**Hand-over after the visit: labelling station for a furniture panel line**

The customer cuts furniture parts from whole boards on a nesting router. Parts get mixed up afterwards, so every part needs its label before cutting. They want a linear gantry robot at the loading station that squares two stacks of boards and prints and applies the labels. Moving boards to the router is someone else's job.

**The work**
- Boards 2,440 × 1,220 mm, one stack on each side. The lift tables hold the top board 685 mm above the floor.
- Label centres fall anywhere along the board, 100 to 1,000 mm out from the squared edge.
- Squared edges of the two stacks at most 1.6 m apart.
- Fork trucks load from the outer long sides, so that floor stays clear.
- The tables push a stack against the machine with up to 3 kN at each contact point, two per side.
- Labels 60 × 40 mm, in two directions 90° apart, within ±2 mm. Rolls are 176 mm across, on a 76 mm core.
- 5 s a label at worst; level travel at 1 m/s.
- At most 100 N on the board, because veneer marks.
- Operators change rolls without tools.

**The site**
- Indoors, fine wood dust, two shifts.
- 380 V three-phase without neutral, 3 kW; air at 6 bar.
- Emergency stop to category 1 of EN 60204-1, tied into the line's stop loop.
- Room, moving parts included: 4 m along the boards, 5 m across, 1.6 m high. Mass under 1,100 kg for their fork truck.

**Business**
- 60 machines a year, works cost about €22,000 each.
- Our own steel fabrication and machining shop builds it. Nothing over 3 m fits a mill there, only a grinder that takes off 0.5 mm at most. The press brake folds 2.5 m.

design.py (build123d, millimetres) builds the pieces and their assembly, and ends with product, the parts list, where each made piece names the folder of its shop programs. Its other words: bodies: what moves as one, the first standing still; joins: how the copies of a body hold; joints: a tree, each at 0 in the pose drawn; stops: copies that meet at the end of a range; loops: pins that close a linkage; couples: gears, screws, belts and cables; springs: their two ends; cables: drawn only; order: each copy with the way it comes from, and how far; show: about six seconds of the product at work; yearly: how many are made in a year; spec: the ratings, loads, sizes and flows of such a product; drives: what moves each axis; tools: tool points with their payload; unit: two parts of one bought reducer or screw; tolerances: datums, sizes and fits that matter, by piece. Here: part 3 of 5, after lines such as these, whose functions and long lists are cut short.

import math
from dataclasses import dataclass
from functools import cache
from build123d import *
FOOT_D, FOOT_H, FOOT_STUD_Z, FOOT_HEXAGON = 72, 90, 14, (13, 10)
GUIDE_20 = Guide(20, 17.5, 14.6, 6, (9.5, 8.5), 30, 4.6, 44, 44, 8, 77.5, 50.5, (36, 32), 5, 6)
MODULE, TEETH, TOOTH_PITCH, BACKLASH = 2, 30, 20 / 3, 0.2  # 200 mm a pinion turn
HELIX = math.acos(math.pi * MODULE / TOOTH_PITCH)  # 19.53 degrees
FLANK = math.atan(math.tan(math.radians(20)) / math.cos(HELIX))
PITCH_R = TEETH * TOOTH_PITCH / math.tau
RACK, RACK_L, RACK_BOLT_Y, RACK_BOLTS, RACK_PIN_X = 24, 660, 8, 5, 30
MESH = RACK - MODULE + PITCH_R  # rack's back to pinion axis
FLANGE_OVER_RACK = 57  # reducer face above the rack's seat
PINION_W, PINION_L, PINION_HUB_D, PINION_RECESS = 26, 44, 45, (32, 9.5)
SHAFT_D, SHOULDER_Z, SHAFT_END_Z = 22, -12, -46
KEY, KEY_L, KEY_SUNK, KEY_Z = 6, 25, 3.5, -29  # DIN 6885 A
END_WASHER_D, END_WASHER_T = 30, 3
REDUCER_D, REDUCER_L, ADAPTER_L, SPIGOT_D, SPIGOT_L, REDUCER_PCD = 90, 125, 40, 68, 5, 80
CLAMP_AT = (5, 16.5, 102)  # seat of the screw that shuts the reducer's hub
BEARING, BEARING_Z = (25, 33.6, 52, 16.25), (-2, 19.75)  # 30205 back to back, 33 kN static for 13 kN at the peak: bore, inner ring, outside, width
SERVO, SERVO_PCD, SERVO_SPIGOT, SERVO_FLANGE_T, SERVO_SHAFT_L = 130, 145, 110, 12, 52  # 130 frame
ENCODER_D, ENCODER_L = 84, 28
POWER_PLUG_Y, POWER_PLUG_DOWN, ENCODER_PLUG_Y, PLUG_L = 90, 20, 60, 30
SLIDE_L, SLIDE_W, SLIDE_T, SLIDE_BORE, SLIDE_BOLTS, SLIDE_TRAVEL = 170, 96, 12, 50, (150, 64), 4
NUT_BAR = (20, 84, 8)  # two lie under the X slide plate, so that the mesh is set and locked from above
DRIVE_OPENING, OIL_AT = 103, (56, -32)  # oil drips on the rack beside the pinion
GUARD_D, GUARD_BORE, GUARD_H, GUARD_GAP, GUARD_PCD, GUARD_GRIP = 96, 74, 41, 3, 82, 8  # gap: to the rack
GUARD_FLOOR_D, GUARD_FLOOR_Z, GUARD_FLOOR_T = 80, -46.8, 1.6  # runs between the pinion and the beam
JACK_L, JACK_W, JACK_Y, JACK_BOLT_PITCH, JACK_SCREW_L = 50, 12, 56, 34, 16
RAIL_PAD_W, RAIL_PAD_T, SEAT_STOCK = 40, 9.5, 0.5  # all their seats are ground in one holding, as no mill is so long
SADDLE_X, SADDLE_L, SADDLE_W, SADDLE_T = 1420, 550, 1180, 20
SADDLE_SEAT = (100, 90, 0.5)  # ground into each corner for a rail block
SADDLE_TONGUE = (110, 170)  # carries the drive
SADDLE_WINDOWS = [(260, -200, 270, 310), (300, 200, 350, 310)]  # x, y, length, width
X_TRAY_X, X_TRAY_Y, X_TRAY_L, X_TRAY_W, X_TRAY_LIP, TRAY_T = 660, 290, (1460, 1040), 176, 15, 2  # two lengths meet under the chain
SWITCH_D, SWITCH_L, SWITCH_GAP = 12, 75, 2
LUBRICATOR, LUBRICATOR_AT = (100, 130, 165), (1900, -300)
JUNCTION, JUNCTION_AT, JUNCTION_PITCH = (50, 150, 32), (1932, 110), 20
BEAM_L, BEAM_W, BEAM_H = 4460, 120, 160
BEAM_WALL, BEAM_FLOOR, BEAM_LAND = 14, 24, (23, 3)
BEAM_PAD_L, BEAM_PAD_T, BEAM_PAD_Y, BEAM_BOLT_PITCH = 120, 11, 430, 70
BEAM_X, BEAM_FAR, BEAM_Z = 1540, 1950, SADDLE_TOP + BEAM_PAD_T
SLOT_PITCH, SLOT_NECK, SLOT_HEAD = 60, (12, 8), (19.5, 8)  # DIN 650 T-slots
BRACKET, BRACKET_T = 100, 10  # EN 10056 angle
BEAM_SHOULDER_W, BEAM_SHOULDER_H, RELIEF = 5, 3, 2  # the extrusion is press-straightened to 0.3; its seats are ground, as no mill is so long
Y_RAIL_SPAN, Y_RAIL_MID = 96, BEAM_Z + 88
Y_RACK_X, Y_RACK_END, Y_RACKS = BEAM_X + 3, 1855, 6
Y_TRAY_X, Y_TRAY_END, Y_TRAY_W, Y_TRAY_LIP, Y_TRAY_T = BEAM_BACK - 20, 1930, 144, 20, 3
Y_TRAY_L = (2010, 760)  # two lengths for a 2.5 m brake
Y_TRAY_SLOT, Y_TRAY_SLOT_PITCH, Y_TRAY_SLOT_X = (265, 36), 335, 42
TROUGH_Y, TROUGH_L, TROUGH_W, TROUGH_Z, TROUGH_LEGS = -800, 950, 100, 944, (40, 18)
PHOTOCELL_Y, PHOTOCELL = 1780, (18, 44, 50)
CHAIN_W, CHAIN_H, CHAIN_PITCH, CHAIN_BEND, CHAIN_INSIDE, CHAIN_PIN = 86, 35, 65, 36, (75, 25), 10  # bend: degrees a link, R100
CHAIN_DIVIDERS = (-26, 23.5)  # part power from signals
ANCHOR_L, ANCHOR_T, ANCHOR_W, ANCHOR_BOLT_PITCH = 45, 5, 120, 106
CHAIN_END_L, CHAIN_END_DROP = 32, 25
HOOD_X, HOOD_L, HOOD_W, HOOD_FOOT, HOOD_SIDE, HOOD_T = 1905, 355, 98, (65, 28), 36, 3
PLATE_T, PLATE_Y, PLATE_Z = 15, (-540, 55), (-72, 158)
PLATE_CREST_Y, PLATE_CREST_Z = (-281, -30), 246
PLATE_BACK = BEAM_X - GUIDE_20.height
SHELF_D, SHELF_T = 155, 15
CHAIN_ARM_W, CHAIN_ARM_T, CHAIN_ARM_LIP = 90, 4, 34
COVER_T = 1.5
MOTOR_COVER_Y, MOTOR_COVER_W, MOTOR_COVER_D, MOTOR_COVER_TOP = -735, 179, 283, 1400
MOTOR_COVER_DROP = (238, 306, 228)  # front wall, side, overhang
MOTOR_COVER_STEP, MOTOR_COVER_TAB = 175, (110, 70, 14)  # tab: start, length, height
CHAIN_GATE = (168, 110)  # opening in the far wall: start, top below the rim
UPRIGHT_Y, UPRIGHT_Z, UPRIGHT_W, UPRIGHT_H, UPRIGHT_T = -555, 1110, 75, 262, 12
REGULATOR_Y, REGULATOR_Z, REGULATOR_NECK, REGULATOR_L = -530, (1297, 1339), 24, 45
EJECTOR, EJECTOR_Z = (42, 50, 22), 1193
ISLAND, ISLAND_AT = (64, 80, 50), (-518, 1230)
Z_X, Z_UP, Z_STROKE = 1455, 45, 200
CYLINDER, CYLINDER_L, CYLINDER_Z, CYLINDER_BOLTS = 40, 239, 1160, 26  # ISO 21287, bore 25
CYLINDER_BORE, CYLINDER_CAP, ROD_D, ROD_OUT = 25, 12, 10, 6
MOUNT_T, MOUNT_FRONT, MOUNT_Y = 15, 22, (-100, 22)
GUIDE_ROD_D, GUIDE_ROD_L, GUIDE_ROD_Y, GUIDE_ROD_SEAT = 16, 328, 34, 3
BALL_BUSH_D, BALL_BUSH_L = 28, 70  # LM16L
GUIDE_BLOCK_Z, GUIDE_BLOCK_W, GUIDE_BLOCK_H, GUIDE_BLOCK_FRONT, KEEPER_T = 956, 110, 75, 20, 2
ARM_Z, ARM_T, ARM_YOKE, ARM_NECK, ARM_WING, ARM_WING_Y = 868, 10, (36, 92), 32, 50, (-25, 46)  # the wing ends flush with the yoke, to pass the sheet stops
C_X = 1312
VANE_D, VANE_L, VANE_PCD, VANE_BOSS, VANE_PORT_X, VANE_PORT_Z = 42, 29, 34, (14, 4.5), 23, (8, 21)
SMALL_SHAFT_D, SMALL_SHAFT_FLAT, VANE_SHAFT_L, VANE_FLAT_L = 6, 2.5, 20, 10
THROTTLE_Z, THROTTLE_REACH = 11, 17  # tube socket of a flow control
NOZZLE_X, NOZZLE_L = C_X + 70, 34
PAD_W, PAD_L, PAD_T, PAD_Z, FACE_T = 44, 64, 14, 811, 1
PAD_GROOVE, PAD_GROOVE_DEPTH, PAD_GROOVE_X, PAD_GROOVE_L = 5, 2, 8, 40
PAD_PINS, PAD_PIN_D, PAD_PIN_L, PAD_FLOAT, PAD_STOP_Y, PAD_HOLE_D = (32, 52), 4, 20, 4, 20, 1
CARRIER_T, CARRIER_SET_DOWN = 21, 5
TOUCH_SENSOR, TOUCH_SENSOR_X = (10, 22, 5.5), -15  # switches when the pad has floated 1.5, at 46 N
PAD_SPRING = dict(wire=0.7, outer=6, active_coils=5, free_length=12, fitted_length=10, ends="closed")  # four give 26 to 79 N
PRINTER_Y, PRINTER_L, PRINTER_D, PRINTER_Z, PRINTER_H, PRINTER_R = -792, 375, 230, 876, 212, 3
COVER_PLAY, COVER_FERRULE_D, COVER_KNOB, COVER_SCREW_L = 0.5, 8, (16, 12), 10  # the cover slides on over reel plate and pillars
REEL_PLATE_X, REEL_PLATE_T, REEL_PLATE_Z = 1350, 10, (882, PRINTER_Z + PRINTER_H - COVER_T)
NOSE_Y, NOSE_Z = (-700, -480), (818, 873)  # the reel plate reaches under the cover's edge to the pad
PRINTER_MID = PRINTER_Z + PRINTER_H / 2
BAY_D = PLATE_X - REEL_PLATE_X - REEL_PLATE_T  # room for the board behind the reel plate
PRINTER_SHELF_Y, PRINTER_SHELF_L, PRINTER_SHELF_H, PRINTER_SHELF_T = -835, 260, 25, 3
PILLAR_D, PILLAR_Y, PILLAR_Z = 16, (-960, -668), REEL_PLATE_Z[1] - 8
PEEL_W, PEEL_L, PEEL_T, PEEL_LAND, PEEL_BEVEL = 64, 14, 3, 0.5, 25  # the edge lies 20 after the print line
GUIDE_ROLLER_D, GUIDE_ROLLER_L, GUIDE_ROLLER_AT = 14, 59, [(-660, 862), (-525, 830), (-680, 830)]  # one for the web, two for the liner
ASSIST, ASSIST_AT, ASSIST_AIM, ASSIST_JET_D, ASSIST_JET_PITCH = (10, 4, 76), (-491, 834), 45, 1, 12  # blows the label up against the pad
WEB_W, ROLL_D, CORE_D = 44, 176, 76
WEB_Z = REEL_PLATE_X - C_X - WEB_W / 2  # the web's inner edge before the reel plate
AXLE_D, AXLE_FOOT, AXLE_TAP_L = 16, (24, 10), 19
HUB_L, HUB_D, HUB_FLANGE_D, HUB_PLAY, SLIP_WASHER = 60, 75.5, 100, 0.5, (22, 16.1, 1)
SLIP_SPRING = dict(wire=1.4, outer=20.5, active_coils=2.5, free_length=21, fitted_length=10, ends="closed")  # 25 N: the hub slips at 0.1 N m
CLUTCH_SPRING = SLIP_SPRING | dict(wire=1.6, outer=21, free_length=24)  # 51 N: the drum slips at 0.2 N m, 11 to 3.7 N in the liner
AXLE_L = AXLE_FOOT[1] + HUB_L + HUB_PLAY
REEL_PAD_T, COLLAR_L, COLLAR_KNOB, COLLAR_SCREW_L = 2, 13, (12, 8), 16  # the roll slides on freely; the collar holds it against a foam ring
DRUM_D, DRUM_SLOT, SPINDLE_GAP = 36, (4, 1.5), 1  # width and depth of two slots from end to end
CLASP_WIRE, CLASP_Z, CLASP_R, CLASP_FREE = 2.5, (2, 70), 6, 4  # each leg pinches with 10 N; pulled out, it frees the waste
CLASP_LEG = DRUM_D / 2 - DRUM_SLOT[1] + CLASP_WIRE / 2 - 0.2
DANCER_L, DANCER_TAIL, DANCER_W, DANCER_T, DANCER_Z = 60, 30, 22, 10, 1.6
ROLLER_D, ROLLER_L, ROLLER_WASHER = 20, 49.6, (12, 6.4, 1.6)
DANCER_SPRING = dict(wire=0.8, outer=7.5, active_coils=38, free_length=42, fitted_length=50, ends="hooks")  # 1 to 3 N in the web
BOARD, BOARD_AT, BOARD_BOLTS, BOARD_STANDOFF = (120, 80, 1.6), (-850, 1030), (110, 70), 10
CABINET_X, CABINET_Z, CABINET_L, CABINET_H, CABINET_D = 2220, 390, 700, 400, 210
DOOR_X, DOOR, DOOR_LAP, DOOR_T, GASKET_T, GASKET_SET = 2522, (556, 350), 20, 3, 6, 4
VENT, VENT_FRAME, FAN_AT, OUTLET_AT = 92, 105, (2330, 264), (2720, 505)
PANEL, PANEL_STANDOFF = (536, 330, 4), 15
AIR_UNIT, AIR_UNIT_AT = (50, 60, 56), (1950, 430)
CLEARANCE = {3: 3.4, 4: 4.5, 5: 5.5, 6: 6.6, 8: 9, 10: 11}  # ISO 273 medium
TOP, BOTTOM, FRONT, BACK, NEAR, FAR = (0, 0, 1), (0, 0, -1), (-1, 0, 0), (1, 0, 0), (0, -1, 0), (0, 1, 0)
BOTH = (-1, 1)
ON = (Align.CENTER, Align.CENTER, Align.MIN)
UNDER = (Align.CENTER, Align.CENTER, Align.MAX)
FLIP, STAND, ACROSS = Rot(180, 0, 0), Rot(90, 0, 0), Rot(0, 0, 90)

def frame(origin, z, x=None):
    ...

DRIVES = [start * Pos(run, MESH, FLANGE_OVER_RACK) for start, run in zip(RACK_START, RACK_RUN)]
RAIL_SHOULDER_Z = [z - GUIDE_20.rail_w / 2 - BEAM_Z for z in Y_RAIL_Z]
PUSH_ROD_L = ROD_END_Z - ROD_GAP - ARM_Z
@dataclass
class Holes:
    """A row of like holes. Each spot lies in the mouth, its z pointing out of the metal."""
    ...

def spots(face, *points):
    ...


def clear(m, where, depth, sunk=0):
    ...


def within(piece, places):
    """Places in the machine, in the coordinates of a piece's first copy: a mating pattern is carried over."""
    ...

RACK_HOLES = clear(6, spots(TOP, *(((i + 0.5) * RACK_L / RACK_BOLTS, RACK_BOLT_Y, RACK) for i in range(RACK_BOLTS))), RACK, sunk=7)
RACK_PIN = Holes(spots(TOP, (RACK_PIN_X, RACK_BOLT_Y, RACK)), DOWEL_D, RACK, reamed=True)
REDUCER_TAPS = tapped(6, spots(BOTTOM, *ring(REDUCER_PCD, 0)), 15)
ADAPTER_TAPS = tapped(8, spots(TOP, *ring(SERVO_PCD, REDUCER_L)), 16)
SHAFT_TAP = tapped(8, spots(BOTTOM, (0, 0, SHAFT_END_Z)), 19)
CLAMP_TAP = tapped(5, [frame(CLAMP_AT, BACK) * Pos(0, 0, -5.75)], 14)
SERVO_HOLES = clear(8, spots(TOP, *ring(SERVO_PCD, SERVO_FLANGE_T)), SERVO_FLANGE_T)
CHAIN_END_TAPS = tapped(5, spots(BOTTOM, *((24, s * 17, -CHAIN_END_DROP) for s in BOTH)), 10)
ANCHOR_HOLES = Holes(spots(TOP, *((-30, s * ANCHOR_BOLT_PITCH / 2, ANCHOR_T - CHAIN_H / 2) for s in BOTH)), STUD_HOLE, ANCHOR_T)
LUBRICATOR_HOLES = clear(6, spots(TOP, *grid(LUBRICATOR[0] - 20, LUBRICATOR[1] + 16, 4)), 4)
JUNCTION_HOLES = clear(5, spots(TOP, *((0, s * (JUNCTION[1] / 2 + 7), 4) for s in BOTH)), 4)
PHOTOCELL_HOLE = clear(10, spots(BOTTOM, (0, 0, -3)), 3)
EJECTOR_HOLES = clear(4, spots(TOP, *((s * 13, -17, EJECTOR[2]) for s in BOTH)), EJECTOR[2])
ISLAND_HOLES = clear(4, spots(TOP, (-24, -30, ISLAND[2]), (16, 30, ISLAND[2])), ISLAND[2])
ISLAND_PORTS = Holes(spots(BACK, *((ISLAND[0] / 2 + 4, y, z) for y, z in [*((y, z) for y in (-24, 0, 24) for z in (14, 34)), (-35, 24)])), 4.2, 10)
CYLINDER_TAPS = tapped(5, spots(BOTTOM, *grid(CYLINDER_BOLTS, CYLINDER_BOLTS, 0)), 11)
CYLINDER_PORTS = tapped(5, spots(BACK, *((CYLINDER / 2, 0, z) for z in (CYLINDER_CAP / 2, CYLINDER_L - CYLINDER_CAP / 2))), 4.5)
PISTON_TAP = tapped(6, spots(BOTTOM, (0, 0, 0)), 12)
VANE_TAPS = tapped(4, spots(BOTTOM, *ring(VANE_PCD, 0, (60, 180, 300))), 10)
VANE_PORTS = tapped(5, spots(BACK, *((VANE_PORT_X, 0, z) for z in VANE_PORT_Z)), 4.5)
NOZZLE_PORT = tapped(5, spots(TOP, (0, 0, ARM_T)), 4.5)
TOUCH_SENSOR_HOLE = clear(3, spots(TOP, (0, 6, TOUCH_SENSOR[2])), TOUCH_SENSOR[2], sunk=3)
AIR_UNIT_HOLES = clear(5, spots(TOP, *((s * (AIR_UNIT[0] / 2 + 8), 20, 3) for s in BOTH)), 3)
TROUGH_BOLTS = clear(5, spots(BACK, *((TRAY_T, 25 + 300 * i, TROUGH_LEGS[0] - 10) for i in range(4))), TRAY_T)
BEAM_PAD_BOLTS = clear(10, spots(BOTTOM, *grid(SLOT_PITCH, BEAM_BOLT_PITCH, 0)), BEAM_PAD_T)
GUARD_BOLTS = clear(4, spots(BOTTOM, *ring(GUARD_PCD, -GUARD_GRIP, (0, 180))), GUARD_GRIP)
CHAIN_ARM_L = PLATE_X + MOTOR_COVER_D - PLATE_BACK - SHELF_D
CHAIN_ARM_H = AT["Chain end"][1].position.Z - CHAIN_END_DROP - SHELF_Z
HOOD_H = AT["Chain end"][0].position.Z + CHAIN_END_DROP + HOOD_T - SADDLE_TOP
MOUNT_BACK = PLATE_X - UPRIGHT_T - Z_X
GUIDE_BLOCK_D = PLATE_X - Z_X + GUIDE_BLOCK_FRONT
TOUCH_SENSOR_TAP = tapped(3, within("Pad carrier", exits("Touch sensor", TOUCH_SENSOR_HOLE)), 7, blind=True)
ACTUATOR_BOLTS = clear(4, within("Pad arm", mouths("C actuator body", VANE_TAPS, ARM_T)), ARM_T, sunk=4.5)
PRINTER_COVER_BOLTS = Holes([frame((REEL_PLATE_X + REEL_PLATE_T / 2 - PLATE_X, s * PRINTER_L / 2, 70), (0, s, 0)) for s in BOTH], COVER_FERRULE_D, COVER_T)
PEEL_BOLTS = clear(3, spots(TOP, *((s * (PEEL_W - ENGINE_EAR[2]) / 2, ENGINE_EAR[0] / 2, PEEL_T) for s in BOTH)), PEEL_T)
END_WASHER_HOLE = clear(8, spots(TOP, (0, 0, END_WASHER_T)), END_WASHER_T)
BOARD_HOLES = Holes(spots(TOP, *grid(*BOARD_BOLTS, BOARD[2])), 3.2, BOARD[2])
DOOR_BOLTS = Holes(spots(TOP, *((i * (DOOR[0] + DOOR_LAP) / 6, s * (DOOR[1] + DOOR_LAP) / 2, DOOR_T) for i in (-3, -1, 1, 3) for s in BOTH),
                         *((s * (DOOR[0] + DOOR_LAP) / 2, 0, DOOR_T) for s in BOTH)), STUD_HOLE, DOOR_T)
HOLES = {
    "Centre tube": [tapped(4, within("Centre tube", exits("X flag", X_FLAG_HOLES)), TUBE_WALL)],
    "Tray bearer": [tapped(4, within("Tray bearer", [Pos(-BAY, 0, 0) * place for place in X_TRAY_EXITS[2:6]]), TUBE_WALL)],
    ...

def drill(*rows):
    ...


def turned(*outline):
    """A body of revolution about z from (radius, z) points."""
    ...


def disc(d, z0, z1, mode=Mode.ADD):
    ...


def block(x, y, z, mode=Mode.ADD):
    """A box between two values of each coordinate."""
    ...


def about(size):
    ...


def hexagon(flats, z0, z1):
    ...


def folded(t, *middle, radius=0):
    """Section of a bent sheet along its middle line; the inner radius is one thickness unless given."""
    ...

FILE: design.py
def make_cabinet_cover():
    with BuildPart() as cover:
        with BuildSketch():
            RectangleRounded(DOOR[0] + 2 * DOOR_LAP, DOOR[1] + 2 * DOOR_LAP, 10)
            with Locations(*((DOOR_X - x, z - CABINET_Z) for x, z in (FAN_AT, OUTLET_AT))):
                RectangleRounded(VENT, VENT, 1, mode=Mode.SUBTRACT)
        extrude(amount=DOOR_T)
        drill(DOOR_BOLTS)
    return cover.part


def make_electrical_panel():
    with BuildPart() as panel:
        with BuildSketch():
            RectangleRounded(*PANEL[:2], 5)
        extrude(amount=PANEL[2])
        drill(*HOLES["Electrical panel"])
    return panel.part


# ---------------------------------------------------------------- saddle and beam
def make_saddle():
    drive = within("Saddle", DRIVES)[0].position
    with BuildPart() as saddle:
        with BuildSketch() as outline:
            Rectangle(SADDLE_L, SADDLE_W, align=(Align.MIN, Align.CENTER))
            with Locations((SADDLE_L, round(drive.Y))):
                Rectangle(*SADDLE_TONGUE)
            fillet(outline.vertices(), 8)
            for x, y, length, width in SADDLE_WINDOWS:
                with Locations((x, y)):
                    RectangleRounded(length, width, 30, mode=Mode.SUBTRACT)
            with Locations((drive.X, drive.Y)):
                Circle(DRIVE_OPENING / 2, mode=Mode.SUBTRACT)
        extrude(amount=SADDLE_T)
        with Locations(*((x, s * SADDLE_W / 2) for x in (0, SADDLE_L) for s in BOTH)):
            Box(*(2 * size for size in SADDLE_SEAT), mode=Mode.SUBTRACT)
        drill(*HOLES["Saddle"])
    return saddle.part


def make_chain_hood():
    """Holds the X chain's moving end; it is open below, so the chain peels out of it."""
    side, foot, sole, roof = (HOOD_W - HOOD_T) / 2, HOOD_W / 2 + HOOD_FOOT[1], HOOD_T / 2, HOOD_H - HOOD_T / 2
    with BuildPart() as hood:
        extrude(Plane.YZ * folded(HOOD_T, (-foot, sole), (-side, sole), (-side, roof), (side, roof), (side, sole), (foot, sole)), HOOD_L, BACK)
        with BuildSketch(Plane.XZ):
            Polygon((HOOD_FOOT[0], 0), (HOOD_L, 0), (HOOD_L, HOOD_H - HOOD_SIDE), (2 * HOOD_FOOT[0], HOOD_H - HOOD_SIDE), (HOOD_FOOT[0], HOOD_SIDE / 2), align=None)
        extrude(amount=foot, both=True, mode=Mode.SUBTRACT)
        drill(*HOLES["Chain hood"])
    return hood.part


def make_beam_pad():
    with BuildPart() as pad:
        with BuildSketch():
            RectangleRounded(BEAM_W - 4, BEAM_PAD_L, 6)
        extrude(amount=BEAM_PAD_T)
        drill(BEAM_PAD_BOLTS)
    return pad.part


def make_beam_bracket():
    with BuildPart() as bracket:
        with BuildSketch(Plane.XZ):
            Rectangle(BRACKET, BRACKET_T, align=Align.MIN)
            Rectangle(BRACKET_T, BRACKET, align=Align.MIN)
        extrude(amount=BRACKET / 2, both=True)
        drill(*HOLES["Beam bracket"])
    return bracket.part


def beam_section():
    """As extruded: one chamber, lands with shoulders for the rack and both rails, and two T-slots underneath."""
    with BuildSketch() as section:
        Rectangle(BEAM_W, BEAM_H, align=Align.MIN)
        with Locations((0, BEAM_H)):
            Rectangle(BEAM_LAND[0], BEAM_LAND[1] + SEAT_STOCK, align=Align.MIN)
            Rectangle(Y_RACK_X - BEAM_X + SEAT_STOCK, BEAM_LAND[1] + BEAM_SHOULDER_H, align=Align.MIN)
        with Locations(*((-BEAM_SHOULDER_H, z - BEAM_SHOULDER_W) for z in RAIL_SHOULDER_Z)):
            Rectangle(BEAM_SHOULDER_H, BEAM_SHOULDER_W + SEAT_STOCK, align=Align.MIN)
        with Locations(*(((BEAM_W + s * SLOT_PITCH) / 2, SLOT_NECK[1]) for s in BOTH)):
            Rectangle(*SLOT_NECK, align=(Align.CENTER, Align.MAX), mode=Mode.SUBTRACT)
            Rectangle(*SLOT_HEAD, align=(Align.CENTER, Align.MIN), mode=Mode.SUBTRACT)
        fillet(section.vertices(), 0.6)
        with Locations(*((-SEAT_STOCK, z) for z in RAIL_SHOULDER_Z)):
            Rectangle(SEAT_STOCK, GUIDE_20.rail_w, align=Align.MIN)
        with Locations(Pos(Y_RACK_X - BEAM_X + SEAT_STOCK, BEAM_H + BEAM_LAND[1] - RELIEF / 2), *(Pos(RELIEF / 2, z + SEAT_STOCK) * ACROSS for z in RAIL_SHOULDER_Z)):
            RectangleRounded(RELIEF, 2 * RELIEF, 0.6, align=Align.MIN, mode=Mode.SUBTRACT)  # the wheel runs out here
        with Locations((BEAM_WALL, BEAM_FLOOR)):
            RectangleRounded(BEAM_W - 2 * BEAM_WALL, BEAM_H - BEAM_WALL - BEAM_FLOOR, 7, align=Align.MIN, mode=Mode.SUBTRACT)
    return section.sketch


def make_beam():
    with BuildPart() as beam:
        extrude(Plane.XZ * beam_section(), BEAM_L, FAR)
        for z in RAIL_SHOULDER_Z:
            block((-BEAM_SHOULDER_H, 0), (0, BEAM_L), (z, z + GUIDE_20.rail_w), Mode.SUBTRACT)
        block((Y_RACK_X - BEAM_X, BEAM_W), (0, BEAM_L), (BEAM_H + BEAM_LAND[1], BEAM_H + BEAM_LAND[1] + BEAM_SHOULDER_H), Mode.SUBTRACT)
        drill(*HOLES["Beam"])
    return beam.part


def y_tray(length, holes):
    edge, floor = Y_TRAY_W - Y_TRAY_T / 2, Y_TRAY_T / 2
    with BuildPart() as tray:
        extrude(Plane.XZ * folded(Y_TRAY_T, (0, floor), (edge, floor), (edge, Y_TRAY_T - Y_TRAY_LIP)), length, NEAR)
        with BuildSketch():
            with Locations(*((Y_TRAY_SLOT_X, -(i + 0.5) * Y_TRAY_SLOT_PITCH) for i in range(length // Y_TRAY_SLOT_PITCH))):
                SlotOverall(*Y_TRAY_SLOT, rotation=90)
        extrude(amount=Y_TRAY_T, mode=Mode.SUBTRACT)
        drill(*holes)
    return tray.part


def make_long_y_tray():
    return y_tray(Y_TRAY_L[0], HOLES["Long Y tray"])


def make_short_y_tray():
    return y_tray(Y_TRAY_L[1], HOLES["Short Y tray"])


def make_cable_trough():
    mid = TRAY_T / 2
    with BuildPart() as trough:
        extrude(Plane.XZ * folded(TRAY_T, (mid, TROUGH_LEGS[0]), (mid, mid), (TROUGH_W - mid, mid), (TROUGH_W - mid, TROUGH_LEGS[1])), TROUGH_L, FAR)
        drill(TROUGH_BOLTS)
    return trough.part


# ---------------------------------------------------------------- both rack drives
def make_slide_plate():
    """Centres the reducer; its slots set the mesh."""
    with BuildPart() as plate:
        with BuildSketch():
            RectangleRounded(SLIDE_L, SLIDE_W, 5)
            Circle(SLIDE_BORE / 2, mode=Mode.SUBTRACT)
            with GridLocations(*SLIDE_BOLTS, 2, 2):
                SlotCenterToCenter(SLIDE_TRAVEL, CLEARANCE[8], rotation=90, mode=Mode.SUBTRACT)
        extrude(amount=-SLIDE_T)
        disc(SPIGOT_D, -SPIGOT_L - 0.5, 0, Mode.SUBTRACT)  # H7
        chamfer(plate.edges().filter_by(GeomType.CIRCLE).group_by(Axis.Z)[-1].sort_by(SortBy.RADIUS)[-1], 0.5)
        drill(*HOLES["Slide plate"])
    return plate.part

def make_pinion_guard():
    """A cup round the pinion that hangs from the slide plate; the rack passes through a notch in its side."""
    rack_top = RACK + SLIDE_T - FLANGE_OVER_RACK
    with BuildPart() as guard:
        disc(GUARD_D, -GUARD_H, 0)
        chamfer(guard.edges().group_by(Axis.Z)[0], 1)
        disc(GUARD_FLOOR_D, GUARD_FLOOR_Z, -GUARD_H)
        disc(GUARD_BORE, GUARD_FLOOR_Z + GUARD_FLOOR_T, 0, Mode.SUBTRACT)
        block(about(GUARD_D), (-GUARD_D, RACK + GUARD_GAP - MESH), (GUARD_FLOOR_Z, rack_top + GUARD_GAP), Mode.SUBTRACT)
        with PolarLocations(REDUCER_PCD / 2, 4, 45):  # heads of the reducer's screws
            Cylinder(6, 7, align=UNDER, mode=Mode.SUBTRACT)
        with Locations(*GUARD_BOLTS.spots):
            Cylinder(5, GUARD_H, align=ON, mode=Mode.SUBTRACT)
        drill(GUARD_BOLTS)
    return guard.part


def make_nut_bar():
    with BuildPart() as bar:
        Box(*NUT_BAR, align=UNDER)
        drill(*HOLES["Nut bar"])
    return bar.part


def make_jack_block():
    with BuildPart() as jack:
        Box(JACK_L, JACK_W, SLIDE_T, align=ON)
        drill(*HOLES["Jack block"])
    return jack.part


def make_end_washer():
    with BuildPart() as washer:
        disc(END_WASHER_D, 0, END_WASHER_T)
        drill(END_WASHER_HOLE)
    return washer.part


# ---------------------------------------------------------------- head
def make_carriage_plate():
    with BuildPart() as plate:
        with BuildSketch(Plane.YZ) as outline:
            with Locations((PLATE_Y[0], PLATE_Z[0])):
                Rectangle(PLATE_Y[1] - PLATE_Y[0], PLATE_Z[1] - PLATE_Z[0], align=Align.MIN)
            with Locations((PLATE_CREST_Y[0], 0)):
                Rectangle(PLATE_CREST_Y[1] - PLATE_CREST_Y[0], PLATE_CREST_Z, align=Align.MIN)
            fillet(outline.vertices(), 7)
        extrude(amount=PLATE_T)
        drill(*HOLES["Carriage plate"])
    return plate.part


def make_motor_shelf():
    with BuildPart() as shelf:
        with BuildSketch():
            Rectangle(SHELF_D, SLIDE_L, align=(Align.MIN, Align.CENTER))
            with Locations((Y_RACK_X + MESH - PLATE_BACK, 0)):
                Circle(DRIVE_OPENING / 2, mode=Mode.SUBTRACT)
        extrude(amount=SHELF_T)
        drill(*HOLES["Motor shelf"])
    return shelf.part


def make_chain_arm():
    leg, top, lip = CHAIN_ARM_T / 2, CHAIN_ARM_H - CHAIN_ARM_T / 2, CHAIN_ARM_L - CHAIN_ARM_T / 2
    with BuildPart() as arm:
        extrude(Plane.XZ * folded(CHAIN_ARM_T, (leg, 0), (leg, top), (lip, top), (lip, CHAIN_ARM_H - CHAIN_ARM_LIP)), CHAIN_ARM_W / 2, both=True)
        drill(*HOLES["Chain arm"])
    return arm.part


def make_motor_cover():
    """Front, near side and back of the open-topped cover; z = 0 is its rim."""
    front, back, side = -COVER_T / 2, MOTOR_COVER_D + COVER_T / 2, COVER_T / 2
    front_drop, drop, step_drop = MOTOR_COVER_DROP
    tab_x, tab_l, tab_h = MOTOR_COVER_TAB
    with BuildPart() as cover:
        extrude(folded(COVER_T, (front, MOTOR_COVER_W), (front, side), (back, side), (back, MOTOR_COVER_W)), drop, BOTTOM)
        block((-COVER_T, 2 * COVER_T), (0, MOTOR_COVER_W), (-drop, -front_drop), Mode.SUBTRACT)
        block((MOTOR_COVER_STEP, back + COVER_T), (0, MOTOR_COVER_W), (-drop, -step_drop), Mode.SUBTRACT)
        with BuildSketch(Plane.XZ):
            with Locations((tab_x, 0)):
                Trapezoid(tab_l, tab_h, 60, align=Align.MIN)
        extrude(amount=-COVER_T)
        drill(*HOLES["Motor cover"])
    return cover.part


def make_motor_cover_wall():
    """The far side: it clears the carriage plate in front and the chain behind."""
    front_drop, drop, _ = MOTOR_COVER_DROP
    crest = Y_RAIL_MID + PLATE_CREST_Z + 2 - MOTOR_COVER_TOP
    with BuildPart() as wall:
        with BuildSketch():
            Polygon((0, 0), (0, crest), (2.5 * PLATE_T, crest), (2.5 * PLATE_T, -drop), (CHAIN_GATE[0], -drop), (CHAIN_GATE[0], -CHAIN_GATE[1]),
                    (MOTOR_COVER_D, -CHAIN_GATE[1]), (MOTOR_COVER_D, 0), align=None)
        extrude(amount=COVER_T)
    return wall.part


def make_upright():
    with BuildPart() as upright:
        with BuildSketch(Plane.YZ):
            RectangleRounded(UPRIGHT_W, UPRIGHT_H, 7, align=Align.MIN)
        extrude(amount=UPRIGHT_T)
        drill(*HOLES["Upright"])
    return upright.part


def make_cylinder_mount():
    with BuildPart() as mount:
        block((-MOUNT_FRONT, MOUNT_BACK), MOUNT_Y, (0, MOUNT_T))
        fillet(mount.edges().filter_by(Axis.Z).group_by(Axis.X)[0], 5)
        drill(*HOLES["Cylinder mount"])
    return mount.part


def make_guide_block():
    with BuildPart() as guide:
        block((-GUIDE_BLOCK_FRONT, GUIDE_BLOCK_D - GUIDE_BLOCK_FRONT), about(GUIDE_BLOCK_W), (0, GUIDE_BLOCK_H))
        drill(*HOLES["Guide block"])  # bush seats H7
        chamfer(guide.edges().filter_by(GeomType.CIRCLE).group_by(Axis.Z)[-1].sort_by(SortBy.RADIUS)[-2:], 0.5)
    return guide.part


def make_bush_keeper():
    with BuildPart() as keeper:
        with BuildSketch():
            with Locations((GUIDE_BLOCK_D / 2 - GUIDE_BLOCK_FRONT, 0)):
                RectangleRounded(GUIDE_BLOCK_D - 4, GUIDE_BLOCK_W - 4, 4)
        extrude(amount=KEEPER_T)
        drill(*HOLES["Bush keeper"])
    return keeper.part


def round_bar(d, length, holes):
    with BuildPart() as bar:
        disc(d, 0, length)
        drill(*holes)
    return bar.part


def make_guide_rod():
    return round_bar(GUIDE_ROD_D, GUIDE_ROD_L, HOLES["Guide rod"])


def make_push_rod():
    return round_bar(ROD_D, PUSH_ROD_L, HOLES["Push rod"])


def make_pillar():
    return round_bar(PILLAR_D, BAY_D, HOLES["Pillar"])


def make_pad_arm():
    with BuildPart() as arm:
        with BuildSketch() as outline:
            Rectangle(*ARM_YOKE)
            Rectangle(Z_X - C_X, ARM_NECK, align=(Align.MAX, Align.CENTER))
            with Locations((C_X - Z_X, ARM_WING_Y[0])):
                Rectangle(ARM_WING, ARM_WING_Y[1] - ARM_WING_Y[0], align=(Align.CENTER, Align.MIN))
            fillet(outline.vertices(), 4.25)
        extrude(amount=-ARM_T)
        drill(*HOLES["Pad arm"], ACTUATOR_BOLTS)
    return arm.part


def make_pad_carrier():
    with BuildPart() as carrier:
        with BuildSketch():
            RectangleRounded(PAD_W, PAD_L, 5)
        extrude(amount=CARRIER_T)
        drill(*HOLES["Pad carrier"], TOUCH_SENSOR_TAP)
    return carrier.part


def make_vacuum_pad():
    """Three grooves under the PTFE-coated face spread the vacuum from the side port."""
    with BuildPart() as pad:
        with BuildSketch():
            RectangleRounded(PAD_W, PAD_L, 5)
        extrude(amount=PAD_T)
        with BuildSketch():
            SlotCenterToCenter(2 * PAD_GROOVE_X, PAD_GROOVE)
            with GridLocations(2 * PAD_GROOVE_X, 0, 2, 1):
                SlotCenterToCenter(PAD_GROOVE_L, PAD_GROOVE, rotation=90)
        extrude(amount=PAD_GROOVE_DEPTH, mode=Mode.SUBTRACT)
        drill(*HOLES["Vacuum pad"])
    return pad.part


def make_pad_face():
    """PTFE coated, so the label slides on. Its ten holes keep 4 kPa while open, and hold 0.6 N once shut."""
    with BuildPart() as face:
        with BuildSketch():
            RectangleRounded(PAD_W, PAD_L, 5)
            with GridLocations(2 * PAD_GROOVE_X, PAD_GROOVE_L / 4, 2, 5):
                Circle(PAD_HOLE_D / 2, mode=Mode.SUBTRACT)
        extrude(amount=FACE_T)
    return face.part


def sleeve(outer, inner, length):
    with BuildPart() as tube:
        disc(outer, 0, length)
        disc(inner, 0, length, Mode.SUBTRACT)
    return tube.part


def coil(spring):
    """The room that a fitted spring takes"""
    return sleeve(spring["outer"], spring["outer"] - 2 * spring["wire"], spring["fitted_length"])


def make_pad_spring():
    return coil(PAD_SPRING)


# ---------------------------------------------------------------- printer
def make_printer_cover():
    side, front = (PRINTER_L - COVER_T) / 2, COVER_T / 2 - PRINTER_D
    with BuildPart() as cover:
        extrude(folded(COVER_T, (0, -side), (front, -side), (front, side), (0, side), radius=PRINTER_R), PRINTER_H - COVER_T, TOP)
        drill(PRINTER_COVER_BOLTS)
    return cover.part


def make_printer_cover_top():
    with BuildPart() as top:
        block((-PRINTER_D, 0), about(PRINTER_L), (0, COVER_T))
        fillet(top.edges().filter_by(Axis.Z).group_by(Axis.X)[0], PRINTER_R + COVER_T)
    return top.part


def make_reel_plate():
    side = PRINTER_L / 2 - COVER_T - COVER_PLAY
    root, tip = (PRINTER_Y - y for y in NOSE_Y)
    bottom, top, chin, brow = (z - PRINTER_MID for z in (*REEL_PLATE_Z, *NOSE_Z))
    with BuildPart() as plate:
        with BuildSketch() as outline:
            Polygon((side, bottom), (side, top), (-side, top), (-side, brow), (tip, brow), (tip, chin), (root, chin), (root, bottom), align=None)
            fillet(outline.vertices(), 3)
        extrude(amount=-REEL_PLATE_T)
        drill(*HOLES["Reel plate"])
    return plate.part


def make_printer_shelf():
    mid = PRINTER_SHELF_T / 2
    with BuildPart() as shelf:
        extrude(Plane.XZ * folded(PRINTER_SHELF_T, (mid, PRINTER_SHELF_H), (mid, mid), (BAY_D - mid, mid), (BAY_D - mid, PRINTER_SHELF_H)), PRINTER_SHELF_L / 2, both=True)
        drill(*HOLES["Printer shelf"])
    return shelf.part


def make_peel_plate():
    """Bevelled underneath: the liner turns back 140 degrees round the edge, and the label goes straight on."""
    rise = PEEL_T - PEEL_LAND
    with BuildPart() as plate:
        with BuildSketch(Plane.YZ):
            Polygon((0, 0), (PEEL_L - rise / math.tan(math.radians(PEEL_BEVEL)), 0), (PEEL_L, rise), (PEEL_L, PEEL_T), (0, PEEL_T), align=None)
        extrude(amount=PEEL_W / 2, both=True)
        drill(PEEL_BOLTS)
    return plate.part


def make_assist_tube():
    with BuildPart() as tube:
        add(sleeve(*ASSIST))
        drill(*HOLES["Assist tube"])
    return tube.part


AXLE_OUTLINE = [(AXLE_FOOT[0] / 2 - 0.5, 0), (AXLE_FOOT[0] / 2, 0.5), (AXLE_FOOT[0] / 2, AXLE_FOOT[1]), (AXLE_D / 2 - 0.05, AXLE_FOOT[1]),
                (AXLE_D / 2 - 0.05, AXLE_L - 0.5), (AXLE_D / 2 - 0.55, AXLE_L)]  # 0.1 of play in the hub
HUB_OUTLINE = [(HUB_FLANGE_D / 2 - 0.5, 0), (HUB_FLANGE_D / 2, 0.5), *((d / 2, WEB_Z - REEL_PAD_T - AXLE_FOOT[1]) for d in (HUB_FLANGE_D, HUB_D)),
               (HUB_D / 2, HUB_L - 1.5), (HUB_D / 2 - 1.5, HUB_L)]
DRUM_OUTLINE, ROLLER_OUTLINE = ([(d / 2 - 0.5, 0), (d / 2, 0.5), (d / 2, length - 0.5), (d / 2 - 0.5, length)] for d, length in ((DRUM_D, HUB_L), (ROLLER_D, ROLLER_L)))


def lathe_piece(outline, holes):
    with BuildPart() as piece:
        add(turned((0, 0), *outline, (0, outline[-1][1])))
        drill(*holes)
    return piece.part


def make_reel_axle():
    return lathe_piece(AXLE_OUTLINE, HOLES["Reel axle"])


def make_reel_hub():
    return lathe_piece(HUB_OUTLINE, HOLES["Reel hub"])


def make_reel_pad():
    return sleeve(HUB_FLANGE_D, HUB_D, REEL_PAD_T)


def make_reel_collar():
    with BuildPart() as collar:
        add(sleeve(HUB_FLANGE_D, CORE_D, COLLAR_L))
        drill(*HOLES["Reel collar"])
    return collar.part


def make_rewind_spindle():
    return lathe_piece(AXLE_OUTLINE, HOLES["Rewind spindle"])


def make_rewind_drum():
    """It slips on the spindle, so the liner is kept taut and isn't dragged through the print engine."""
    width, depth = DRUM_SLOT
    with BuildPart() as drum:
        add(lathe_piece(DRUM_OUTLINE, HOLES["Rewind drum"]))
        with PolarLocations(DRUM_D / 2, 2):
            Box(2 * depth, width, HUB_L, align=ON, mode=Mode.SUBTRACT)
    return drum.part


def make_liner_clasp():
    """A hairpin that is pushed on over the liner's first turn, a leg in each slot."""
    tip, bow = CLASP_Z
    with BuildPart() as clasp:
        with BuildLine(Plane.XZ):
            FilletPolyline((CLASP_LEG, tip), (CLASP_LEG, bow), (-CLASP_LEG, bow), (-CLASP_LEG, tip), radius=CLASP_R)
        with BuildSketch(Plane.XY.offset(tip)):
            with Locations((CLASP_LEG, 0)):
                Circle(CLASP_WIRE / 2)
        sweep()
    return clasp.part


def make_guide_roller():
    return round_bar(GUIDE_ROLLER_D, GUIDE_ROLLER_L, HOLES["Guide roller"])


def make_dancer_roller():
    return lathe_piece(ROLLER_OUTLINE, HOLES["Dancer roller"])


def make_dancer_arm():
    with BuildPart() as arm:
        with BuildSketch():
            with Locations(((DANCER_L - DANCER_TAIL) / 2, 0)):
                SlotCenterToCenter(DANCER_L + DANCER_TAIL, DANCER_W)
        extrude(amount=DANCER_T)
        drill(*HOLES["Dancer arm"])
    return arm.part


def make_dancer_spring():
    return coil(DANCER_SPRING)


def make_slip_spring():
    return coil(SLIP_SPRING)


def make_clutch_spring():
    return coil(CLUTCH_SPRING)


def make_head_board():
    with BuildPart() as board:
        Box(*BOARD, align=ON)
        drill(BOARD_HOLES)
    return board.part


# ---------------------------------------------------------------- bought: guides, rack and pinion
def rail_section(guide, play=0):
    w, waist, h = guide.rail_w / 2 + play, guide.waist / 2 + play, guide.rail_h
    with BuildSketch() as section:
        Polygon((0, 0), (w, 0), (w, 0.45 * h), (waist, 0.58 * h), (waist, 0.68 * h), (w, 0.8 * h), (w, 0.95 * h + play), (w - 0.05 * h, h + play), (0, h + play), align=None)
        mirror(about=Plane.YZ)
    return section.sketch


def make_rail(guide, length, holes):
    with BuildPart() as rail:
        extrude(Plane.YZ * rail_section(guide), length / 2, both=True)
        drill(holes)
    return rail.part


def make_rail_block(guide, *holes):
    with BuildPart() as carriage:
        block(about(guide.steel_l), about(guide.body_w), (guide.gap, guide.height))
        block(about(guide.steel_l), about(guide.block_w), (guide.height - guide.flange, guide.height))
        chamfer(carriage.edges().filter_by(Axis.X).group_by(Axis.Z)[-1], 0.7)
        block(about(guide.block_l - 4), about(guide.body_w - 1), (guide.gap, guide.height - 1.5))  # ball return caps
        block(about(guide.block_l), about(guide.body_w - 3), (guide.gap, guide.height - 2.5))  # wipers
        extrude(Plane.YZ * rail_section(guide, 0.05), guide.block_l / 2, both=True, mode=Mode.SUBTRACT)
        drill(*holes)
    return carriage.part


def make_rack():
    """Back on y = 0, teeth toward +y. Sections butt in the middle of a tooth."""
    root, line = RACK - 2.25 * MODULE, RACK - MODULE
    at_root, at_tip = (TOOTH_PITCH / 4 + BACKLASH / 4 + (y - line) * math.tan(FLANK) for y in (root, RACK))
    lean = RACK * math.tan(HELIX)
    with BuildPart() as rack:
        Box(RACK_L, RACK, RACK, align=Align.MIN)
        with BuildSketch():
            with Locations(*(((i + 0.5) * TOOTH_PITCH - lean / 2, 0) for i in range(-1, round(RACK_L / TOOTH_PITCH) + 1))):
                Polygon((-at_root, root), (at_root, root), (at_tip, RACK), (-at_tip, RACK), align=None)
        extrude(amount=math.hypot(lean, RACK), dir=(lean, 0, RACK), mode=Mode.SUBTRACT)
        drill(RACK_HOLES, RACK_PIN)
    return rack.part


def pinion_section():
    base, root, tip = PITCH_R * math.cos(FLANK), PITCH_R - 1.25 * MODULE, PITCH_R + MODULE

    def flank(r, tooth, side):
        roll = math.acos(min(base / r, 1))
        angle = tooth * math.tau / TEETH + side * ((TOOTH_PITCH - BACKLASH) / 4 / PITCH_R + math.tan(FLANK) - FLANK - math.tan(roll) + roll)
        return r * math.cos(angle), r * math.sin(angle)

    radii = [root + i * (tip - root) / 4 for i in range(5)]
    with BuildSketch() as section:
        with BuildLine():
            for tooth in range(TEETH):
                Spline(*(flank(r, tooth, -1) for r in radii))
                Line(flank(tip, tooth, -1), flank(tip, tooth, 1))
                Spline(*(flank(r, tooth, 1) for r in reversed(radii)))
                Line(flank(root, tooth, 1), flank(root, tooth + 1, -1))
        make_face()
    return section.face()


def make_pinion():
    twist = math.degrees(math.tan(HELIX) / PITCH_R)  # a mm of width
    rack_middle = RACK / 2 - FLANGE_OVER_RACK - SHOULDER_Z + PINION_L
    with BuildPart() as pinion:
        add(Solid.extrude_linear_with_rotation(Rot(0, 0, -twist * rack_middle) * pinion_section(), (0, 0, 0), (0, 0, PINION_W), twist * PINION_W))
        disc(PINION_HUB_D, PINION_W, PINION_L)
        disc(SHAFT_D, 0, PINION_L, Mode.SUBTRACT)
        chamfer(pinion.edges().group_by(Axis.Z)[-1], 0.5)
        disc(PINION_RECESS[0], 0, PINION_RECESS[1], Mode.SUBTRACT)
        block((0, SHAFT_D / 2 + 2.8), about(KEY), (0, PINION_L), Mode.SUBTRACT)
    return pinion.part


def make_pinion_key():
    with BuildPart() as key:
        with BuildSketch():
            SlotOverall(KEY_L, KEY)
        extrude(amount=KEY)
    return key.part


# ---------------------------------------------------------------- bought: reducers and servo motors
def make_reducer_housing():
    with BuildPart() as housing:
        disc(REDUCER_D, 0, REDUCER_L)
        disc(SPIGOT_D - 0.03, -SPIGOT_L, 0)
        chamfer(housing.edges().group_by(Axis.Z)[0], 0.5)
        with BuildSketch(Plane.XY.offset(REDUCER_L)):
            RectangleRounded(SERVO, SERVO, 14)
        extrude(amount=-ADAPTER_L)
        disc(BEARING[0] + 0.2, -SPIGOT_L, 0, Mode.SUBTRACT)  # shaft seal
        for z in BEARING_Z:
            disc(BEARING[2], z, z + BEARING[3], Mode.SUBTRACT)
        disc(48, 0, REDUCER_L, Mode.SUBTRACT)
        disc(78, 38, 66, Mode.SUBTRACT)  # ring gear
        disc(SERVO_SPIGOT, REDUCER_L - 6, REDUCER_L, Mode.SUBTRACT)
        with Locations(frame(CLAMP_AT, BACK)):
            disc(10, 0, SERVO / 2, Mode.SUBTRACT)  # for the key
        drill(REDUCER_TAPS, ADAPTER_TAPS)
    return housing.part


def make_reducer_output_shaft():
    """Shaft and carrier with its three planets."""
    with BuildPart() as shaft:
        disc(SHAFT_D - 0.01, SHAFT_END_Z, SHOULDER_Z)
        chamfer(shaft.edges().group_by(Axis.Z)[0], 1)
        disc(BEARING[0], SHOULDER_Z, 36)
        disc(32, 36, 39)
        disc(70, 39, 46)
        with PolarLocations(24.25, 3):
            disc(10, 46, 47)
            disc(29, 47, 65)
        with BuildSketch(Plane(frame((SHAFT_D / 2 - KEY_SUNK, 0, KEY_Z), BACK, TOP))):
            SlotOverall(KEY_L, KEY)
        extrude(amount=KEY, mode=Mode.SUBTRACT)
        drill(SHAFT_TAP)
    return shaft.part


def make_reducer_sun_shaft():
    """Sun gear and the slit clamping hub that grips the motor shaft."""
    with BuildPart() as sun:
        disc(19, 47, 67)
        disc(44, 67, 112)
        disc(SHAFT_D, 71, 112, Mode.SUBTRACT)
        block(about(1.5), (0, 22), (90, 112), Mode.SUBTRACT)
        drill(clear(5, [frame(CLAMP_AT, BACK) * Pos(0, 0, 15)], 20, sunk=15), CLAMP_TAP)
    return sun.part


def make_output_bearing_inner_ring():
    return sleeve(BEARING[1], BEARING[0], BEARING[3])


def make_output_bearing_outer_ring():
    return sleeve(BEARING[2], BEARING[1] + 0.1, BEARING[3])


def angled_plug(d, root, y, z):
    """A round keyed plug on an elbow, its cable leaving along +x."""
    with Locations(frame((0, root, z), FAR)):
        Cylinder(0.4 * d, y - root, align=ON)
    with Locations(frame((-d / 2, y, z), BACK)):
        Cylinder(d / 2, PLUG_L + d / 2, align=ON)


def make_motor_stator(length):
    with BuildPart() as stator:
        with BuildSketch():
            RectangleRounded(SERVO, SERVO, 14)
        extrude(amount=length)
        with BuildSketch(Plane.XY.offset(SERVO_FLANGE_T)):  # the corners give way to the flange screws
            with GridLocations(SERVO, SERVO, 2, 2):
                RectangleRounded(46, 46, 9)
        extrude(amount=length, mode=Mode.SUBTRACT)
        disc(SERVO_SPIGOT - 0.03, -5, 0)
        disc(SHAFT_D + 0.1, -5, length, Mode.SUBTRACT)  # sealed bearings
        disc(76, 20, length - 20, Mode.SUBTRACT)  # air gap
        angled_plug(26, SERVO / 2, POWER_PLUG_Y, length - POWER_PLUG_DOWN)
        drill(SERVO_HOLES)
    return stator.part


def make_motor_rotor(length):
    with BuildPart() as rotor:
        disc(SHAFT_D, -SERVO_SHAFT_L, length - 1)
        chamfer(rotor.edges(), 1)
        disc(75, 20.5, length - 20.5)  # magnets
        disc(8, 0, length + 10)
        disc(44, length + 10, length + 12)  # code disc
    return rotor.part


def make_motor_encoder():
    with BuildPart() as encoder:
        disc(ENCODER_D, 0, ENCODER_L)
        fillet(encoder.edges().group_by(Axis.Z)[-1], 4)
        angled_plug(18, ENCODER_D / 2 - 2, ENCODER_PLUG_Y, ENCODER_L / 2)
        disc(50, 0, 14, Mode.SUBTRACT)
    return encoder.part


# ---------------------------------------------------------------- bought: drag chains
CHEEK_IN, CHEEK_OUT = CHAIN_INSIDE[0] / 2, CHAIN_W / 2
CHEEK_MID = (CHEEK_IN + CHEEK_OUT) / 2


def cheek_discs(d, x, y0, y1, mode=Mode.ADD):
    with Locations(*(Pos(x, s * (y0 + y1) / 2, 0) * STAND for s in BOTH)):
        Cylinder(d / 2, y1 - y0, mode=mode)


def chain_eyes():
    """The outer half of each cheek, with its eye."""
    cheek_discs(CHAIN_H + 3, 0, CHEEK_IN - 0.3, CHEEK_MID + 0.1, Mode.SUBTRACT)
    cheek_discs(CHAIN_PIN + 0.3, 0, CHEEK_MID, CHEEK_OUT, Mode.SUBTRACT)


def chain_pins(x):
    """The inner half of each cheek, with its pin."""
    cheek_discs(CHAIN_H + 3, x, CHEEK_MID - 0.1, CHEEK_OUT + 0.3, Mode.SUBTRACT)
    cheek_discs(CHAIN_PIN, x, CHEEK_MID - 0.1, CHEEK_OUT)


@cache
def make_chain_link():
    """Two cheeks, two lids and two dividers; it bends toward its short lid."""
    with BuildPart() as link:
        with BuildSketch(Plane.XZ):
            with Locations((CHAIN_PITCH / 2, 0)):
                SlotCenterToCenter(CHAIN_PITCH, CHAIN_H)
        extrude(amount=CHEEK_OUT, both=True)
        block((-CHAIN_H, CHAIN_PITCH + CHAIN_H), about(CHAIN_INSIDE[0]), about(CHAIN_H), Mode.SUBTRACT)
        block((0.2, CHAIN_PITCH - 0.2), about(CHAIN_INSIDE[0]), (-CHAIN_H / 2, -CHAIN_INSIDE[1] / 2))
        block((6, CHAIN_PITCH - 6), about(CHAIN_INSIDE[0]), (CHAIN_INSIDE[1] / 2, CHAIN_H / 2))
        with Locations(*((CHAIN_PITCH / 2, y, 0) for y in CHAIN_DIVIDERS)):
            Box(14, 1.5, CHAIN_INSIDE[1])
        chain_eyes()
        chain_pins(CHAIN_PITCH)
    return link.part


def make_chain_anchor():
    with BuildPart() as anchor:
        block((-ANCHOR_L, -0.2), about(CHAIN_W), about(CHAIN_H))
        block((-ANCHOR_L, -20), about(ANCHOR_W), (-CHAIN_H / 2, ANCHOR_T - CHAIN_H / 2))
        block((-ANCHOR_L, 0), about(CHAIN_INSIDE[0]), (-CHAIN_INSIDE[1] / 2, CHAIN_H), Mode.SUBTRACT)
        block((-ANCHOR_L, -6), about(CHAIN_W), (CHAIN_INSIDE[1] / 2, CHAIN_H / 2))  # the lid clamps the cables
        cheek_discs(CHAIN_H - 0.4, 0, CHEEK_IN, CHEEK_MID)
        chain_pins(0)
        drill(ANCHOR_HOLES)
    return anchor.part


def make_chain_end():
    with BuildPart() as end:
        block((5, CHAIN_END_L), about(CHAIN_W), (-CHAIN_END_DROP, CHAIN_H / 2))
        block((5, CHAIN_END_L), about(CHAIN_INSIDE[0]), (-CHAIN_INSIDE[1] / 2, CHAIN_H), Mode.SUBTRACT)
        block((0, 16), about(CHAIN_W), (-CHAIN_END_DROP, -CHAIN_H / 2), Mode.SUBTRACT)  # the last link may pivot
        block((0, 16), about(CHAIN_INSIDE[0]), about(CHAIN_H), Mode.SUBTRACT)
        block((16, CHAIN_END_L), about(CHAIN_W), (CHAIN_INSIDE[1] / 2, CHAIN_H / 2))  # the lid clamps the cables
        cheek_discs(CHAIN_H, 0, CHEEK_MID, CHEEK_OUT)
        chain_eyes()
        drill(CHAIN_END_TAPS)  # brass inserts
    return end.part


# ---------------------------------------------------------------- bought: feet, buffers, sensors, lubricator
def make_levelling_foot():
    """Turned by the hexagon on top of its spindle."""
    with BuildPart() as foot:
        add(turned((0, 0), (FOOT_D / 2, 0), (FOOT_D / 2, 6), (15, FOOT_STUD_Z), (0, FOOT_STUD_Z)))
        disc(20, FOOT_STUD_Z, FOOT_H)
        chamfer(foot.edges().group_by(Axis.Z)[-1], 1.5)
        add(hexagon(FOOT_HEXAGON[0], FOOT_H, FOOT_H + FOOT_HEXAGON[1]))
    return foot.part


def make_buffer(size):
    with BuildPart() as body:
        disc(size.thread, -size.length, 0)
        chamfer(body.edges(), 1)
        disc(size.rod + 0.06, -size.stroke - 16, 0, Mode.SUBTRACT)
        with Locations(*((s * (size.thread / 2 - 1), 0, -size.length) for s in BOTH)):
            Box(2, size.thread, 8, align=ON, mode=Mode.SUBTRACT)  # spanner flats
    return body.part


def make_buffer_rod(size):
    with BuildPart() as rod:
        disc(size.rod, -15, size.stroke)
        disc(size.cap[0], size.stroke, size.stroke + size.cap[1])
        fillet(rod.edges().group_by(Axis.Z)[-1], 2)
    return rod.part


def make_grease_nipple(length):
    """DIN 71412 head on a straight stem."""
    with BuildPart() as nipple:
        add(turned((0, -5), (3, -5), (3, 0), (3.5, 0), (3.5, length - 8), (2.2, length - 6), (2.2, length - 4.5), (3.25, length - 3), (2, length), (0, length)))
        add(hexagon(8, length - 12, length - 8))
    return nipple.part


def make_proximity_switch():
    with BuildPart() as switch:
        disc(SWITCH_D, 0, SWITCH_L - 6)
        chamfer(switch.edges(), 0.6)
        disc(8, 0, SWITCH_L)  # cable sleeve
    return switch.part


def make_photocell():
    """With its mounting foot; it looks down at the top sheet."""
    depth, width, height = PHOTOCELL
    with BuildPart() as cell:
        block((-12 - depth, -12), about(width), (-height, 0))
        fillet(cell.edges().filter_by(Axis.X).group_by(Axis.Z)[0], 5)
        block((-12, 12), about(width / 2), (-3, 0))
        with Locations(*((-12 - depth / 2, s * 8, -height) for s in BOTH)):
            Cylinder(6, 2, mode=Mode.SUBTRACT)  # lenses
        drill(PHOTOCELL_HOLE)
    return cell.part


def make_lubricator():
    length, width, height = LUBRICATOR
    with BuildPart() as pump:
        Box(length, width + 32, 4, align=ON)
        with BuildSketch():
            RectangleRounded(length, width, 14)
        extrude(amount=height - 55)  # tank
        with BuildSketch(Plane.XY.offset(height - 55)):
            RectangleRounded(length - 20, width - 50, 8, align=(Align.CENTER, Align.CENTER))
        extrude(amount=55)  # pump and timer
        with Locations((0, 13 - width / 2, 0)):
            disc(22, height - 55, height - 43)  # filler cap
        drill(LUBRICATOR_HOLES)
    return pump.part


def make_junction_box():
    with BuildPart() as box:
        Box(*JUNCTION, align=ON)
        fillet(box.edges().filter_by(Axis.Z), 5)
        Box(20, JUNCTION[1] + 28, 4, align=ON)
        with GridLocations(0, JUNCTION_PITCH, 1, 7):
            disc(14, 0, JUNCTION[2] + 10)  # M12 sockets
        drill(JUNCTION_HOLES)
    return box.part


# ---------------------------------------------------------------- bought: pneumatics
def make_z_cylinder_body():
    with BuildPart() as body:
        for z, side, height in ((0, CYLINDER, CYLINDER_CAP), (CYLINDER_CAP, CYLINDER - 0.6, CYLINDER_L - 2 * CYLINDER_CAP), (CYLINDER_L - CYLINDER_CAP, CYLINDER, CYLINDER_CAP)):
            with BuildSketch(Plane.XY.offset(z)):
                RectangleRounded(side, side, 4)
            extrude(amount=height)
        with BuildSketch(Plane.XY.offset(CYLINDER_CAP)):  # sensor grooves
            with PolarLocations(CYLINDER / 2, 3, 90, 270):
                Rectangle(9, 5.2)
        extrude(amount=CYLINDER_L - 2 * CYLINDER_CAP, mode=Mode.SUBTRACT)
        disc(CYLINDER_BORE, CYLINDER_CAP, CYLINDER_L - CYLINDER_CAP, Mode.SUBTRACT)
        disc(ROD_D + 0.1, 0, CYLINDER_CAP, Mode.SUBTRACT)
        drill(CYLINDER_TAPS, CYLINDER_PORTS)
    return body.part


def make_z_cylinder_rod():
    top = ROD_OUT + CYLINDER_L - CYLINDER_CAP
    with BuildPart() as rod:
        disc(ROD_D, 0, top)
        disc(CYLINDER_BORE - 0.1, ROD_OUT + CYLINDER_CAP + Z_STROKE, top)  # piston
        with Locations(*((s * 9.5, 0, 0) for s in BOTH)):
            Box(10, ROD_D, ROD_OUT - 1, align=ON, mode=Mode.SUBTRACT)  # spanner flats
        drill(PISTON_TAP)
    return rod.part


def make_ball_bush():
    return sleeve(BALL_BUSH_D, GUIDE_ROD_D + 0.04, BALL_BUSH_L)


def make_reed_switch():
    with BuildPart() as switch:
        block(about(5.2), (-4.5, 0.5), about(24))
    return switch.part


def make_touch_sensor():
    with BuildPart() as sensor:
        Box(*TOUCH_SENSOR, align=ON)
        drill(TOUCH_SENSOR_HOLE)
    return sensor.part


def make_c_actuator_body():
    with BuildPart() as body:
        disc(VANE_D, 0, VANE_L)
        chamfer(body.edges(), 0.6)
        disc(VANE_BOSS[0] - 0.03, -VANE_BOSS[1], 0)
        block((15, VANE_PORT_X), about(14), (1, VANE_L - 1))
        disc(SMALL_SHAFT_D + 0.06, -VANE_BOSS[1], VANE_L - 2, Mode.SUBTRACT)
        disc(26, 5, VANE_L - 5, Mode.SUBTRACT)  # vane chamber
        drill(VANE_TAPS, VANE_PORTS)
    return body.part


def make_c_actuator_shaft():
    with BuildPart() as shaft:
        disc(SMALL_SHAFT_D - 0.02, -VANE_SHAFT_L, VANE_L - 2.1)
        chamfer(shaft.edges(), 0.4)
        block((0, 12.5), about(4), (5.1, VANE_L - 5.1))  # vane
        block((SMALL_SHAFT_FLAT, SMALL_SHAFT_D), about(SMALL_SHAFT_D), (-VANE_SHAFT_L, VANE_FLAT_L - VANE_SHAFT_L), Mode.SUBTRACT)
    return shaft.part


def make_dust_nozzle():
    with BuildPart() as nozzle:
        add(turned((0, ARM_T), (5, ARM_T), (5, 0), (7, 0), (7, 14 - NOZZLE_L), (2.5, -NOZZLE_L), (0, -NOZZLE_L)))
        add(hexagon(15, -8, 0))
        disc(2, -NOZZLE_L, ARM_T, Mode.SUBTRACT)
        drill(NOZZLE_PORT)
    return nozzle.part


def make_air_fitting():
    """Push-in fitting M5 for 4 mm tube."""
    with BuildPart() as fitting:
        add(turned((1.25, -4), (2.5, -4), (2.5, 0), (4.9, 0), (4.9, 14), (3, 14.5), (3, 15.6), (4, 15.6), (4, 16.7), (1.25, 16.7)))
        add(hexagon(10, 0, 4))
        disc(2.5, -4, 4, Mode.SUBTRACT)
        disc(4.2, 2, 17, Mode.SUBTRACT)
    return fitting.part

def make_flow_control():
    """Banjo throttle for the exhaust of a port, with needle and lock nut; the tube leaves along +x."""
    with BuildPart() as throttle:
        disc(5, -4, 0)
        add(hexagon(8, 0, 4))
        disc(9.6, 4, 17)
        disc(7, 17, 19)
        disc(3, 19, 21)
        disc(5, 21, 25)
        with Locations(frame((0, 0, THROTTLE_Z), BACK)):
            disc(9.3, 0, THROTTLE_REACH)
            disc(4.2, 5, THROTTLE_REACH, Mode.SUBTRACT)
            disc(2, 0, 5, Mode.SUBTRACT)
        disc(2.5, -4, THROTTLE_Z + 2, Mode.SUBTRACT)
    return throttle.part


def make_regulator():
    """Panel regulator: body behind z = 0, neck and knob before it, inlet and outlet in its back."""
    with BuildPart() as regulator:
        disc(32, -REGULATOR_L, 0)
        disc(REGULATOR_NECK, 0, UPRIGHT_T + 6)
        disc(22, 0, UPRIGHT_T + 20)
        fillet(regulator.edges().group_by(Axis.Z)[-1], 3)
        drill(Holes(spots(BOTTOM, *((s * 8, 0, -REGULATOR_L) for s in BOTH)), 4.2, 10))
    return regulator.part


def make_regulator_nut():
    return sleeve(30, REGULATOR_NECK, 5)


def make_vacuum_ejector():
    with BuildPart() as ejector:
        Box(*EJECTOR, align=ON)
        fillet(ejector.edges().filter_by(Axis.Z), 4)
        block(about(28), (0, 18), (EJECTOR[2] - 1, EJECTOR[2]), Mode.SUBTRACT)  # the vacuum switch's display
        drill(EJECTOR_HOLES, Holes(spots(FRONT, *((-EJECTOR[0] / 2, s * 10, 8) for s in BOTH)), 4.2, 8))
    return ejector.part


def make_valve_island():
    width, height, depth = ISLAND
    with BuildPart() as island:
        Box(*ISLAND, align=ON)
        with Locations((0, 0, depth)):
            with GridLocations(0, 12, 1, 4):
                Box(width, 1, 16, mode=Mode.SUBTRACT)  # between the valve slices
        with Locations(*ISLAND_PORTS.spots):
            Cylinder(4.5, 4, align=UNDER)
        with Locations((-12, 28, 0)):
            disc(15, depth, depth + 10)
            disc(8.2, depth - 4, depth + 10, Mode.SUBTRACT)  # inlet
        drill(ISLAND_HOLES, ISLAND_PORTS)
    return island.part


def make_filter_regulator():
    """On its wall plate, with bowl, knob, gauge, G1/4 inlet and shut-off slide at the side, and the outlet through the wall."""
    width, height, depth = AIR_UNIT
    with BuildPart() as unit:
        Box(*AIR_UNIT, align=ON)
        Box(width + 32, height, 3, align=ON)
        with Locations(frame((0, 0, depth / 2 + 2), FAR)):
            add(turned((0, -125), (5, -125), (5, -112), (21, -100), (21, 0), (17, 0), (17, 72), (0, 72)))
        disc(40, depth, depth + 14)
        block((width / 2, width / 2 + 22), (-26, -14), (depth - 8, depth - 4))
        with Locations((width / 2 + 14, -20)):
            disc(7, depth - 8, depth, Mode.SUBTRACT)  # for a padlock
        disc(16, -18, 0)
        disc(8.2, -18, -4, Mode.SUBTRACT)
        drill(AIR_UNIT_HOLES, Holes(spots(BACK, (width / 2, 0, depth / 2)), 13.2, 12))
    return unit.part
